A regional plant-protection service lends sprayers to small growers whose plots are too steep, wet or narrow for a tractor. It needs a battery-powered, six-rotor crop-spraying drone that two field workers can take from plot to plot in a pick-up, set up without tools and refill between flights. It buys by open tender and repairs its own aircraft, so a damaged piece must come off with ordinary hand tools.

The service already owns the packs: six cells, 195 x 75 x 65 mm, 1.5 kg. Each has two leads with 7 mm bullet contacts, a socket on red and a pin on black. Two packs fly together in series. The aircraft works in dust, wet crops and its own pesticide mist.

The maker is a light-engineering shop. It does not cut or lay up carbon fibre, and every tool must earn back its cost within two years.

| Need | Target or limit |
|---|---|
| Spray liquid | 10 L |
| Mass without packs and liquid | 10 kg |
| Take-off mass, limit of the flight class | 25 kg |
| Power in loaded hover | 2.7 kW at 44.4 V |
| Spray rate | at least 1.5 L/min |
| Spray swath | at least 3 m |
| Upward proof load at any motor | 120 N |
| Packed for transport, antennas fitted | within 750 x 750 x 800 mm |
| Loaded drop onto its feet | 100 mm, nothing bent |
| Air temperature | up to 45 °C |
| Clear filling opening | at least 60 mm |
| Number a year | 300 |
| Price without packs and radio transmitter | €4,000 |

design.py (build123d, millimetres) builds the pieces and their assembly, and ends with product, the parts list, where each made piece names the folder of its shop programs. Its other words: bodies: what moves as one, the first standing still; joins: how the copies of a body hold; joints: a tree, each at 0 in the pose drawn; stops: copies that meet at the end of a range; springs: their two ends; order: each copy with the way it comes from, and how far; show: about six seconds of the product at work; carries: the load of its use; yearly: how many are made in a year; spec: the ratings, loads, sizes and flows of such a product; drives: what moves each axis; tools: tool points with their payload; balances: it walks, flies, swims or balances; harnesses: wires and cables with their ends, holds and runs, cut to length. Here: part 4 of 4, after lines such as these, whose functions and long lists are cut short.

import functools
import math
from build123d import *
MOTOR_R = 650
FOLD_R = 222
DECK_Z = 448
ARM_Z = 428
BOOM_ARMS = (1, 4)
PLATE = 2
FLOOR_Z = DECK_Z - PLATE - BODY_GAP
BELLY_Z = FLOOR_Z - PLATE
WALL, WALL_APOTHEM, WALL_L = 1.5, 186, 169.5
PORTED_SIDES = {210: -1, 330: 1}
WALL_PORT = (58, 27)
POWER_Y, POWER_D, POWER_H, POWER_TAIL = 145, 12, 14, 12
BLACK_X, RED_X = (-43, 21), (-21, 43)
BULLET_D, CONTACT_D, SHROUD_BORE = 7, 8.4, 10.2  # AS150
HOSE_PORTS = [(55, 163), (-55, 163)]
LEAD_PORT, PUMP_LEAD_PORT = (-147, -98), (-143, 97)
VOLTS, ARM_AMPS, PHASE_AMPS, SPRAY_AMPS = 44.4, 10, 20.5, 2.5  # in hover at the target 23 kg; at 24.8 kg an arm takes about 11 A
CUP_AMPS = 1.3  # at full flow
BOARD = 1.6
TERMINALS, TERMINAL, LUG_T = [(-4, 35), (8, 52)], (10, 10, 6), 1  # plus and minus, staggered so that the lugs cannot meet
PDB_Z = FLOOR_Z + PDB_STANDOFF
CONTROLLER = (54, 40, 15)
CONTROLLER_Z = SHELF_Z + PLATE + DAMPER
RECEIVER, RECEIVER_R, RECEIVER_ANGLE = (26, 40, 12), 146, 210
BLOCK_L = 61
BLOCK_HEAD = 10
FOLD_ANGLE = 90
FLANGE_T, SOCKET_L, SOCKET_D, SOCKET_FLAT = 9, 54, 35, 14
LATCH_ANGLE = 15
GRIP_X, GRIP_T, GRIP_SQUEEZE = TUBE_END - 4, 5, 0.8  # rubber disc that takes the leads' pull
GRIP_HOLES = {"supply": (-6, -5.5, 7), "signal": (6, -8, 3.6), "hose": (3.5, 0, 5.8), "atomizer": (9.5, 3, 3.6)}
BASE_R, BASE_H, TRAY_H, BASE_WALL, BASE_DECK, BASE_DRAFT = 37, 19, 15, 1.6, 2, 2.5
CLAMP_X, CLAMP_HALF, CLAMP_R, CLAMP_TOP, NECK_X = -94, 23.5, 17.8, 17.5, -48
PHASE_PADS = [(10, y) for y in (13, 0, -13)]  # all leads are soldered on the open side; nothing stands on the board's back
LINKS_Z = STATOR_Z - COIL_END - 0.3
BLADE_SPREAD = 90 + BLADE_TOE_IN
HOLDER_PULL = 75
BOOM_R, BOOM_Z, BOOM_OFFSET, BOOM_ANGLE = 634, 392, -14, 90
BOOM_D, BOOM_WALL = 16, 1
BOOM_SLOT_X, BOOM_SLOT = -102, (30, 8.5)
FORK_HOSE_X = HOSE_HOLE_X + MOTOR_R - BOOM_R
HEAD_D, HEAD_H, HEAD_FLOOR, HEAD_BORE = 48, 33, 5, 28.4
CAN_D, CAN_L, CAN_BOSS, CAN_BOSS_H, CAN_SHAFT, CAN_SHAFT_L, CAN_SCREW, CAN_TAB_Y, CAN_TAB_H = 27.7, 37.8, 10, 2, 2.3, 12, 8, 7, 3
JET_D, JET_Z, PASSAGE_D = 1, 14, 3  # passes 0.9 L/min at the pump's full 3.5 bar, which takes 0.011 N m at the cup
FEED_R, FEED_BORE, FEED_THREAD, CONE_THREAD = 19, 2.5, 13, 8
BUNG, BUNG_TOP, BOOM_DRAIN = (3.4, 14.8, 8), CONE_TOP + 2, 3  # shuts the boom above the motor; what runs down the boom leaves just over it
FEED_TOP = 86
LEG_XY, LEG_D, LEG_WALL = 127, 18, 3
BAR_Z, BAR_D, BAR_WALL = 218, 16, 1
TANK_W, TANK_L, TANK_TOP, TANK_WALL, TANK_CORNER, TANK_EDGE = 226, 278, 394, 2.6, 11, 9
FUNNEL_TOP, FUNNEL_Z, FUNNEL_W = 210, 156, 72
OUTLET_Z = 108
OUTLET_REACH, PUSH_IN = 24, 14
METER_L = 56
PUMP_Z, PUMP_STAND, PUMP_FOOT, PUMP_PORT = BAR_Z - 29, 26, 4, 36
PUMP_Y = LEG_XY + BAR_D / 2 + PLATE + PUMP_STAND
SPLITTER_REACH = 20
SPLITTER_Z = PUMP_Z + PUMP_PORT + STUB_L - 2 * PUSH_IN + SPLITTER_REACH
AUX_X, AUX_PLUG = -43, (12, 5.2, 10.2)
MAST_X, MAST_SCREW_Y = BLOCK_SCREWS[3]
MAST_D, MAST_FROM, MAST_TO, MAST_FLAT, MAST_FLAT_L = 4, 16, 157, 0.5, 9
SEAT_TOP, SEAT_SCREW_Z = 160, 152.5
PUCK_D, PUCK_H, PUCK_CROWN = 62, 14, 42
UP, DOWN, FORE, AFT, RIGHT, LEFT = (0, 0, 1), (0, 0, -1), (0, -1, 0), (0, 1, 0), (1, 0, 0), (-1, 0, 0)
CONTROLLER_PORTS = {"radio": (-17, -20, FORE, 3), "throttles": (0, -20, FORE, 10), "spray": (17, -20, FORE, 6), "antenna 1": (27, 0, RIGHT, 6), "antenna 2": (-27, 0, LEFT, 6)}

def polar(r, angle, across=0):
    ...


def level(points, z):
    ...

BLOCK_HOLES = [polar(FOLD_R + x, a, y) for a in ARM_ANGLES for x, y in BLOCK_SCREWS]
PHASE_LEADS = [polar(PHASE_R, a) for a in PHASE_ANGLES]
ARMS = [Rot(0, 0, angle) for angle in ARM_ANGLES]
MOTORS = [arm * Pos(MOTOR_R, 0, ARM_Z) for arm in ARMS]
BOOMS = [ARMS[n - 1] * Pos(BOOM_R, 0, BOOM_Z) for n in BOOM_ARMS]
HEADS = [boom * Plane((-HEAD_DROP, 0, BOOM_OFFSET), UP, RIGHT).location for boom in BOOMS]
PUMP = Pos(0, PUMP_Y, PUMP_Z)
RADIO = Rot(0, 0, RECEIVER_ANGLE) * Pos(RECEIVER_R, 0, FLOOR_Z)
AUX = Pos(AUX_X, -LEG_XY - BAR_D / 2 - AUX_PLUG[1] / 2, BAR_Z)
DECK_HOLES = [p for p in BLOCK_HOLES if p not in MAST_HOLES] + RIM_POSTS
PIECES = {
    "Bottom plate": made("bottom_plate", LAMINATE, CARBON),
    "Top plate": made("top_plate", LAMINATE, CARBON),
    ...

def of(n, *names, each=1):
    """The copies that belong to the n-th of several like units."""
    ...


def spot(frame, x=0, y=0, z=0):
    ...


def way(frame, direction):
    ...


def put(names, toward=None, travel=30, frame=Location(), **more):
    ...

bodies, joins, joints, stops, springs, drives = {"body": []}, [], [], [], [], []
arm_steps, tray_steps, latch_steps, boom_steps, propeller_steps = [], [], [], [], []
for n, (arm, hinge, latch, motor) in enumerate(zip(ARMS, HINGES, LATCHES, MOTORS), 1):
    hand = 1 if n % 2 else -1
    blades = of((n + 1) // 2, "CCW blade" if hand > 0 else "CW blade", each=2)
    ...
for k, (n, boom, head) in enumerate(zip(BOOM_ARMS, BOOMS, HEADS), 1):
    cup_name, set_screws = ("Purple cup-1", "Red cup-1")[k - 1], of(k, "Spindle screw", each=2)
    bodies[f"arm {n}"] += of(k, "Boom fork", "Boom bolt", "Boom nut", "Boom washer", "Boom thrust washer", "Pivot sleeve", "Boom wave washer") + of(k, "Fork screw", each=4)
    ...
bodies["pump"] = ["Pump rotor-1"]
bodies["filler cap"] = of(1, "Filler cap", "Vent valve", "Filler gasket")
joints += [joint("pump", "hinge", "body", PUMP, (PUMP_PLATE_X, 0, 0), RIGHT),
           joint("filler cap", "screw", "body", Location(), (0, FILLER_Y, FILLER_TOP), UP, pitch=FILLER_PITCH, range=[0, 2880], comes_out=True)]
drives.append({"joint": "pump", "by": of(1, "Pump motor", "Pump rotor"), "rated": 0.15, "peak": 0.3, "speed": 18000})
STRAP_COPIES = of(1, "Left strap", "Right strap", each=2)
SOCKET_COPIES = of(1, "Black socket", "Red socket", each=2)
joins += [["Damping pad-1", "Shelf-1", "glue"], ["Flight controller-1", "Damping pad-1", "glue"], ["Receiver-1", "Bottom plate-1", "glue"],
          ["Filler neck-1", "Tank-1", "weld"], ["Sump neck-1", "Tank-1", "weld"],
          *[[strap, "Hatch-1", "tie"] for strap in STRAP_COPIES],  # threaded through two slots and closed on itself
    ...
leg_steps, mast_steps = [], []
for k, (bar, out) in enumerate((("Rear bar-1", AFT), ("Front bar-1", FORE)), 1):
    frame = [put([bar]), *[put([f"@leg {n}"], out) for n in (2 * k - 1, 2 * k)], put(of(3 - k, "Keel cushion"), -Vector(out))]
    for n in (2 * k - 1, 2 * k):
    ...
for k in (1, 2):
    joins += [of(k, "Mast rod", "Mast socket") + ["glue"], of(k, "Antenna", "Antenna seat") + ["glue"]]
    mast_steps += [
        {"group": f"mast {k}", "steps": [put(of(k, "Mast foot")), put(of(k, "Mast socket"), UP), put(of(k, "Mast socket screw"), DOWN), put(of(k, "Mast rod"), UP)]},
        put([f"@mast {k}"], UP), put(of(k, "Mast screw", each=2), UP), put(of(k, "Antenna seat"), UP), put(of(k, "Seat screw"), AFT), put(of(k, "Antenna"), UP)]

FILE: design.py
order = [
    put(["Bottom plate-1"]), put(of(1, "Floor grommet", each=3) + ["Pump grommet-1"], UP), put(of(1, "Leg socket", each=4), DOWN), put(of(1, "Leg socket screw", each=12), UP),
    put(of(1, "Post", each=12), UP), put(of(1, "Post screw", each=12), DOWN), put(of(1, "Board standoff", each=8), UP), put(of(1, "Standoff screw", each=8), DOWN),
    put(of(1, "Hinge block", each=6), UP, 60), put(of(1, "Belly screw", each=len(BLOCK_HOLES)), DOWN),
    {"group": "distribution", "steps": [put(["Distribution board-1"]), put(of(1, "Battery terminal", each=2), UP)]},
    put(["@distribution"], UP, 50), put(["Spray board-1"], UP, 50), put(of(1, "Shelf standoff", "Spray board screw", each=4), UP), put(["Shelf-1"], UP),
    put(of(1, "Shelf screw", each=4), UP), put(["Damping pad-1"], UP), put(["Flight controller-1", "Receiver-1"], UP, 50),
    *arm_steps,
    put(of(1, "Side wall", each=4) + of(1, "Ported wall", each=2), UP, 60),
    *[put(of(k, "Wall grommet"), RIGHT, 20, Rot(0, 0, a)) for k, a in enumerate(PORTED_SIDES, 1)],
    *tray_steps, *boom_steps,
    {"group": "tank", "steps": [put(["Tank-1"]), put(["Filler neck-1"], UP), put(["Sump neck-1"], DOWN)]},
    put(of(1, "Tank cushion", each=2), DOWN), put(["@tank"], DOWN, 100), *leg_steps,
    {"group": "sump", "steps": [put(["Sump cap-1"]), put(["Sump gasket-1"], UP), put(["Strainer-1"], UP), put(["Outlet tee-1"], DOWN)]},
    put(["@sump"], DOWN, 40), put(["Stub tube-1"], FORE), put(["Drain valve-1", "Drain collar-1"], FORE), put(["Flow meter-1"], AFT),
    put(["Accessory plug-1"], FORE), put(["Plug tie-1", "Bar tie-1"], in_place="tied"),
    {"group": "deck", "steps": [put(["Top plate-1"]), put(["Hatch seal-1"], UP), put(of(1, "Leg cup", each=4), DOWN),
                                *[put([socket, contact], DOWN) for socket, contact in zip(SOCKET_COPIES, of(1, "Socket contact", "Pin contact", each=2))]]},
    put(["@deck"], UP, 60), put(of(1, "Deck screw", each=len(DECK_HOLES)), UP), put(of(1, "Terminal screw", each=2), UP), *latch_steps, *mast_steps,
    {"group": "hatch", "steps": [put(["Hatch-1"]), put(of(1, "Buckle", each=4), UP), *[put([strap], in_place="threaded") for strap in STRAP_COPIES],
                                 put(of(1, "Strap pan", each=2), DOWN)]},
    put(["@hatch"], UP, 60), put(of(1, "Hatch screw", each=6), UP),
    {"group": "lid", "steps": [put(["Filler cap-1"]), put(["Filler gasket-1", "Vent valve-1"], DOWN)]}, put(["@lid"], UP),
    put(of(1, "Boom band", each=2), in_place="wound"), *propeller_steps,
]


# VBAT  44.4 V, 60 A in hover at the target 23 kg, 68 A at the expected 24.8 kg: two 6S packs in series at the four deck sockets, AWG8 to the distribution board. Pulling a pack's plug isolates all.
#       Red is a pin and black a socket, so no pack goes in reversed; the link joins the outer two, and a pack plugged across them would be shorted.
#       The rotors have no fuse, since its blowing would drop the aircraft; the flight controller watches the voltage and lands on a low pack.
#       Each motor: its motor board (11 A in hover at 24.8 kg, 37 A for seconds), by an XT60 and AWG14 through the arm, with a throttle pair from the flight controller.
#       The board reads its shunt, the battery and a thermistor at the bridge: it holds the winding to 47 A (2.5 N m) and the supply to 37 A, and eases off above 100 C.
# VAUX  44.4 V behind a 3.15 A fuse: the spray board and the pump, whose own controller takes a pulse width.
# +12V  3.4 A at most from the spray board: the accessory plug behind a 1 A fuse, and both atomizers on low-side switches,
#       which a microcontroller chops at 20 kHz as the flight controller's servo pulses ask.
# +5V   1 A from the distribution board, behind a fuse of its own: flight controller, receiver and both antennas. Disarming by radio stops all drives.
#       A second 5 V from the spray board feeds the flow meter and the flight controller's reserve input.


def end(on, by, at, out, frame=Location(), row=None, **more):
    return {"on": on, "by": by, "at": spot(frame, *at), "out": way(frame, out), **({"row": way(frame, row)} if row else {}), **more}


def pads(board, ref, **more):
    return {"board": board, "ref": ref, **more}


def controller_port(name):
    x, y, out, pins = CONTROLLER_PORTS[name]
    return end("Flight controller-1", f"JST GH {pins}", (x, y, CONTROLLER_Z + CONTROLLER[2] / 2), out, row=Vector(UP).cross(Vector(out)), keyed=LABEL)


def tie(on, *at, along=UP):
    return {"tie": on, "at": list(at), "along": list(along)}


def via(*points, frame=Location()):
    return [spot(frame, *point) for point in points]


def straight_through(a, b, size, *nets):
    """Wires from pin to like pin; nets: (name, colour, amps)."""
    return [[net, f"{a}.{pin}", f"{b}.{pin}", f"{size} silicone {colour}", amps] for pin, (net, colour, amps) in enumerate(nets, 1)]


def cable(kind, d, a, b, *nets):
    return {"kind": kind, "d": d, "from": a, "to": b, **({"cores": [[net, str(pin), str(pin), *core] for pin, (net, *core) in enumerate(nets, 1)]} if nets else {})}


def harness(name, after, ends, *runs, **more):
    harnesses.append({"name": name, "after": after, "ends": ends, "runs": list(runs), **more})


def grips(n, *leads):
    return {f"{lead} grip": {"by": f"Lead grip-{n}", "at": spot(MOTORS[n - 1], GRIP_X, *GRIP_HOLES[lead][:2]), "along": way(MOTORS[n - 1], RIGHT)} for lead in leads}


def down_the_arm(y, z):
    return [(r, y, ARM_Z + z) for r in (FOLD_R - BLOCK_L, FOLD_R - BLOCK_HEAD, FOLD_R + SOCKET_L, MOTOR_R + CLAMP_X)]


harnesses, PDB, SPRAY, SIGNAL, LABEL = [], "Distribution board-1", "Spray board-1", 0.01, "numbered sleeve"
TAIL_R, TAIL_Z, HIGH_Z = CONTACT_D / 2, DECK_Z - POWER_TAIL, DECK_Z - 9
BATTERY_AMPS = 6 * ARM_AMPS

# Leads and link are soldered to the deck on the bench; the lugs are screwed down through the hatch's opening.
for k, (net, colour, contact, x, length) in enumerate((("VBAT", "red", "Pin contact-1", RED_X[0], 100), ("GND", "black", "Socket contact-2", BLACK_X[1], 82)), 1):
    harness(f"Battery lead {k}", "Pin contact-2",
            {"deck": end(contact, "solder", (x, POWER_Y - TAIL_R, TAIL_Z), FORE),
             "lug": end(f"Battery terminal-{k}", "ring M4", (*TERMINALS[k - 1], PDB_Z + BOARD + TERMINAL[2]), AFT, row=UP, after="@deck", amps=85, mm2=10)},
            ["deck", length, "lug"], wires=straight_through("deck", "lug", "AWG8", (net, colour, BATTERY_AMPS)))
harness("Series link", "Pin contact-2",
        {"red": end("Pin contact-2", "solder", (RED_X[1] - 0.6 * TAIL_R, POWER_Y + 0.8 * TAIL_R, TAIL_Z), (-0.6, 0.8, 0)),
         "black": end("Socket contact-1", "solder", (BLACK_X[0] + 0.6 * TAIL_R, POWER_Y + 0.8 * TAIL_R, TAIL_Z), (0.6, 0.8, 0))},
        ["red", 92, *via((0, POWER_Y + 22, TAIL_Z)), "black"], wires=straight_through("red", "black", "AWG8", ("MID", "black", BATTERY_AMPS)))
harness("Throttles", "Flight controller-1", {"board": pads(PDB, "J3"), "controller": controller_port("throttles")}, ["board", 26, "controller"],
        wires=straight_through("board", "controller", "AWG26", ("+5V", "red", 0.9), ("GND", "black", 0.9), ("GND", "black", SIGNAL), ("VSENSE", "yellow", SIGNAL),
                               *[(f"PWM{n}", "white", SIGNAL) for n in (6, 1, 2, 3, 4, 5)]))
harness("Spray control", "Flight controller-1", {"board": pads(SPRAY, "J2", keyed=LABEL), "controller": controller_port("spray")},
        ["board", 127, *via((15, -122, TAIL_Z), (17, -60, TAIL_Z)), "controller"],
        wires=straight_through("board", "controller", "AWG26", ("+5V", "red", 0.9), *[(net, "white", SIGNAL) for net in ("CUP1", "CUP2", "PUMP", "FLOW")], ("GND", "black", 0.9)))
harness("Spray supply", "Flight controller-1", {"from": pads(PDB, "J2"), "to": pads(SPRAY, "J1")}, ["from", 57, *via((0, -98, ARM_Z + 3)), "to"],
        wires=straight_through("from", "to", "AWG20", ("GND", "black", SPRAY_AMPS), ("VAUX", "red", SPRAY_AMPS)))
harness("Receiver lead", "Flight controller-1",
        {"radio": end("Receiver-1", "JST GH 3", (-RECEIVER[0] / 2, 0, RECEIVER[2] / 2), LEFT, RADIO, AFT), "controller": controller_port("radio")},
        {"via": ["radio", 125, *via((-85, -49, PDB_Z), (-50, -42, TAIL_Z), (-22, -38, TAIL_Z)), "controller"], "cover": "twisted"},
        wires=straight_through("radio", "controller", "AWG28", ("+5V", "red", 0.1), ("SBUS", "white", SIGNAL), ("GND", "black", 0.1)))
(front_x, front_y), (rear_x, rear_y) = LEAD_PORT, PUMP_LEAD_PORT
harness("Aerial", "Flight controller-1",
        {"radio": end("Receiver-1", "U.FL", (8, 10, RECEIVER[2]), UP, RADIO, exit=way(RADIO, RIGHT)),
         "tip": {"by": "open", "at": [front_x - 2, front_y, BELLY_Z - 45], "out": list(UP)}},
        ["radio", 80, *via((front_x - 2, front_y, BELLY_Z)), "tip"], cables=[cable("coax", 1.13, "radio", "tip")])

for n, (arm, motor) in enumerate(zip(ARMS, MOTORS), 1):
    board = f"Motor board-{n}"
    for k, (phase, (x, y), (pad_x, pad_y)) in enumerate(zip("ABC", PHASE_LEADS, PHASE_PADS[::-1]), 3):
        harness(f"Phase {n}{phase}", board, {"coil": end(f"Stator winding-{n}", "lead", (x, y, LINKS_Z), DOWN, motor), "board": pads(board, f"J{k}", out=list(DOWN))},
                ["coil", 14, "potting", 44, *via((x, y, 2), ((x + pad_x) / 2, (y + pad_y) / 2, -6), (pad_x, pad_y, 2), frame=motor), "board"],
                holds={"potting": {"by": f"Potting-{n}", "at": spot(motor, x, y, LINKS_Z - 14), "along": list(DOWN), "after": f"Potting-{n}"}},
                wires=straight_through("coil", "board", "AWG16", (f"PHASE_{phase}", "black", PHASE_AMPS)))
    # The leads are drawn through tube and grip while both are open, and soldered before the potting is poured. The bow inside the body pays out when the arm folds.
    harness(f"Arm {n}", f"Lead grip-{n}",
            {"power": pads(PDB, f"J1{n}", after=f"Fold pin-{n}"), "throttle": pads(PDB, f"J2{n}", keyed=LABEL, after=f"Fold pin-{n}"),
             "supply": pads(board, "J1", out=list(DOWN), after=board), "signal": pads(board, "J2", out=list(DOWN), after=board)},
            {"via": ["power", 579, *via((95, -18, ARM_Z - 8), (122, -42, ARM_Z - 6), (146, -16, ARM_Z - 4), *down_the_arm(-3, -3), frame=arm), "supply grip"], "cover": "braid"},
            ["supply grip", 33, "supply"], ["signal grip", 36, "signal"],
            {"via": ["throttle", 590, *via((85, 14, PDB_Z), (115, 42, PDB_Z), (146, 14, PDB_Z), *down_the_arm(4, -6), frame=arm), "signal grip"], "cover": "braid"},
            holds=grips(n, "supply", "signal"),
            wires=[["VBAT", "power.2", "supply.1", "AWG14 silicone red", ARM_AMPS], ["GND>MINUS", "power.1", "supply.2", "AWG14 silicone black", ARM_AMPS],
                   *straight_through("throttle", "signal", "AWG26", (f"PWM{n}>PWM", "white", SIGNAL), ("GND>MINUS", "black", SIGNAL))])

for k, (n, side, boom, head) in enumerate(zip(BOOM_ARMS, (1, -1), BOOMS, HEADS), 1):
    def handed(*points):
        return via(*[(side * x, y, z) for x, y, z in points])

    def round_the_pivot(y):
        return via((-8, y, 32), (6, y, 25), (FORK_HOSE_X, y, 10), (6, y, -7), (-10, y, BOOM_OFFSET), (BOOM_SLOT_X + 30, y, BOOM_OFFSET), frame=boom)

    port_x, port_y = HOSE_PORTS[0]
    # Hose and lead go through the grip with the arm's own leads; tray, fork and boom are slid over their free ends.
    harness(f"Hose {k}", f"Lead grip-{n}",
            {"tee": end("Delivery tee-1", "fitting", (side * SPLITTER_REACH, PUMP_Y, SPLITTER_Z), (side, 0, 0), after="Flow meter-1"),
             "pipe": end(f"Feed pipe-{k}", "fitting", (FEED_R, 0, FEED_TOP), UP, head, after=f"Cone screw-{2 * k}")},
            ["tee", 856, *handed((port_x - 10, port_y, SPLITTER_Z + 10), (port_x, port_y, SPLITTER_Z + 35), (port_x, port_y, BELLY_Z), (56, 155, ARM_Z - 4), (64, 135, ARM_Z + 5),
                               (76, 100, ARM_Z + 5), (78, 50, ARM_Z + 4), (110, 14, ARM_Z + 2), *down_the_arm(3.5, 2)[:3]), "hose grip", 259,
             *round_the_pivot(0), *via((BOOM_SLOT_X, 0, BOOM_OFFSET + BOOM_D / 2), (BOOM_SLOT_X - 40, 0, BOOM_OFFSET + FEED_R + 3), frame=boom), "pipe"],
            holds=grips(n, "hose"), cables=[cable("clear PU hose", 6, "tee", "pipe")])
    harness(f"Atomizer {k}", f"Lead grip-{n}",
            {"board": pads(SPRAY, f"J{k + 2}", keyed=LABEL, after=f"Fold pin-{n}"),
             "motor": end(f"Atomizer motor-{k}", "solder", (0, 0, HEAD_FLOOR + CAN_L + CAN_TAB_H), UP, head, AFT, pitch=2 * CAN_TAB_Y)},
            {"via": ["board", 700, *handed((34, -132, HIGH_Z + 2), (45, -127, HIGH_Z + 1), (70, -112, HIGH_Z), (72, -60, ARM_Z + 5), (100, -14, ARM_Z + 4), *down_the_arm(-3, 5)[:3]),
                     "atomizer grip", 279, *round_the_pivot(4), *via((BOOM_SLOT_X - 10, 0, BOOM_OFFSET - 4), frame=boom), "bung"], "cover": "sleeve"}, ["bung", 14, "motor"],
            holds={**grips(n, "atomizer"), "bung": {"by": f"Boom bung-{k}", "at": spot(head, z=BUNG_TOP - BUNG[2] / 2), "along": way(head, DOWN), "after": f"Cone screw-{2 * k}"}},
            wires=straight_through("board", "motor", "AWG22", ("+12V", "red", CUP_AMPS), (f"RUN{k}", "black", CUP_AMPS)))
    mast_x, lead_y, top, wall_z = FOLD_R + MAST_X, -MAST_D / 2 - 1.7, DECK_Z + SEAT_TOP, FLOOR_Z + WALL_PORT[1]
    harness(f"Antenna {k}", f"Antenna-{k}",
            {"puck": end(f"Antenna-{k}", "lead", (side * mast_x, -PUCK_D / 2, top + 5), (0, -0.8, -0.6)), "controller": controller_port(f"antenna {k}")},
            ["puck", 78, *handed((mast_x, -37, top - 10), (mast_x, -20, top - 14)), "upper", 55, "lower"],
            ["lower", 232, *handed((192, -14, 487), (208, -42, 470), (221, -64, 450), *level([polar(WALL_APOTHEM + r, 330, WALL_PORT[0]) for r in (22, 0, -15)], wall_z)),
             "deck", 88, "controller"],
            holds={"upper": tie(f"Mast rod-{k}", side * mast_x, lead_y, top - 32), "lower": tie(f"Mast rod-{k}", side * mast_x, lead_y, top - 88),
                   "deck": {"by": "tape", "on": "Top plate-1", "at": [side * 113, -28, DECK_Z - PLATE - 1.7], "along": list(RIGHT)}},
            cables=[cable("6x0.08 flex cable black", 3.2, "puck", "controller", ("+5V", "red", 0.1), ("TX>RX", "white", SIGNAL), ("RX>TX", "green", SIGNAL), ("SCL", "yellow", SIGNAL),
                          ("SDA", "blue", SIGNAL), ("GND", "black", 0.1))])

harness("Suction hose", "Flow meter-1",
        {"meter": end("Flow meter-1", "fitting", (0, OUTLET_REACH + METER_L - PUSH_IN, OUTLET_Z), AFT), "pump": end("Pump head-1", "fitting", (0, 0, PUSH_IN - PUMP_PORT), DOWN, PUMP)},
        ["meter", 140, "pump"], cables=[cable("clear PU hose", 12, "meter", "pump")])
beside_leg = -LEG_XY - LEG_D / 2 - 2.2
harness("Pump and meter", "Flow meter-1",
        {"pump": end("Pump motor-1", "lead", (-101, 0, 10), LEFT, PUMP), "meter": end("Flow meter-1", "lead", (-16, OUTLET_REACH + 24, OUTLET_Z + 6), LEFT),
         "drive": pads(SPRAY, "J5"), "count": pads(SPRAY, "J6")},
        ["pump", 100, *via((-125, 158, 208), (beside_leg, 135, 245)), "lower"],
        ["meter", 175, *via((-60, 70, 122), (-108, 128, 152)), "knee", 98, *via((-124, 146, BAR_Z), (-138, 138, 240)), "lower"],
        {"via": ["lower", 69, "upper"], "cover": "braid"},
        {"via": ["upper", 365, *via((rear_x, rear_y, BELLY_Z - 12), (rear_x, rear_y, FLOOR_Z + 5), (-125, 80, HIGH_Z), (-75, 25, HIGH_Z + 3), (-55, -50, HIGH_Z + 3)), "fork"], "cover": "braid"},
        ["fork", 36, "drive"], ["fork", 44, "count"],
        holds={"knee": tie("Leg-2", 7.5 - LEG_XY, LEG_XY + 7.5, 180), "lower": tie("Leg-2", beside_leg, LEG_XY, 265), "upper": tie("Leg-2", beside_leg, LEG_XY, 335),
               "fork": {"at": [-20, -110, HIGH_Z], "along": list(FORE)}},
        wires=straight_through("drive", "pump", "AWG22", ("VAUX", "red", 1.4), ("GND", "black", 1.4), ("PUMP", "white", SIGNAL))
        + straight_through("count", "meter", "AWG26", ("+5V", "red", SIGNAL), ("FLOW", "yellow", SIGNAL), ("GND", "black", SIGNAL)))
harness("Accessory lead", "Plug tie-1", {"board": pads(SPRAY, "J7", keyed=LABEL), "plug": end("Accessory plug-1", "solder", (-AUX_PLUG[0] / 2, 0, 0), LEFT, AUX, UP, pitch=5)},
        ["board", 233, *via((-48, -135, TAIL_Z), (-130, -98, ARM_Z), (front_x + 1, front_y, FLOOR_Z + 5), (front_x + 1, front_y, BELLY_Z - 12)), "upper", 69, "lower",
         102, *via((-136, -138, 235), (-115, -143, BAR_Z + 3)), "bar", 24, "plug"],
        holds={"upper": tie("Leg-3", beside_leg, -LEG_XY, 335), "lower": tie("Leg-3", beside_leg, -LEG_XY, 265),
               "bar": tie("Front bar-1", *spot(AUX, -32), along=RIGHT)},
        cables=[cable("2x0.2 flex cable black", 3.6, "board", "plug", ("ACC", "red", 0.4), ("GND", "black", 0.4))])


# ---------------------------------------------------------------- The product

ROTORS = range(1, 7)

product = {
    "name": "Six-rotor crop sprayer, 10 litres",
    "yearly": 300,
    "pieces": PIECES,
    "bodies": bodies,
    "joins": joins,
    "joints": joints,
    "stops": stops,
    "springs": springs,
    "drives": drives,
    "harnesses": harnesses,
    "tools": [{"on": "Tank-1", "at": [0, 0, (TANK_TOP + FUNNEL_TOP) / 2], "payload_kg": 10}],
    "carries": [{"on": ["Tank-1"], "newtons": 100}, {"on": ["Hatch-1"], "newtons": 40}],
    "balances": True,
    "order": order,
    "show": [
        {"move": {**{f"holder {n}": HOLDER_PULL for n in ROTORS}, "band 1": 60, "band 2": 60}, "seconds": 0.7},
        {"move": {**{f"blade {n}{side}": BLADE_SPREAD for n in ROTORS for side in "ab"}, "boom 1": BOOM_ANGLE, "boom 2": BOOM_ANGLE}, "seconds": 1.3},
        {"move": {**{f"rotor {n}": 1440 for n in ROTORS}, "cup 1": 2160, "cup 2": 2160, "pump": 1080}, "seconds": 3, "steady": True},
        {"move": {**{f"blade {n}{side}": 0 for n in ROTORS for side in "ab"}, "boom 1": 0, "boom 2": 0, **{f"latch {n}": LATCH_ANGLE for n in ROTORS}}, "seconds": 1},
        {"move": {f"arm {n}": FOLD_ANGLE for n in ROTORS}, "seconds": 1},
    ],
    "spec": {"grams": 10000, "volts": VOLTS, "watts": 2700,
             "flows": [{"of": "water", "bar": 0.05, "in": [0, 0, FUNNEL_Z - 5], "out": [0, OUTLET_REACH + METER_L - 2, OUTLET_Z]},
                       {"of": "water", "bar": 3, "in": spot(PUMP, z=2 - PUMP_PORT), "out": [SPLITTER_REACH - 2, PUMP_Y, SPLITTER_Z], "bore": 3},
                       *[{"of": "water", "bar": 3, "in": spot(head, FEED_R, 0, FEED_TOP - 2), "out": spot(head, FEED_R, 0, 2), "bore": JET_D} for head in HEADS]],
             "loads": [{"in": "Tank-1", "bar": 0.05},  # vented
                       {"on": "Motor base-1", "newtons": 120, "way": list(UP), "at": [MOTOR_R, 0, ARM_Z + BASE_H]}]},  # 50 N m at the fold
}
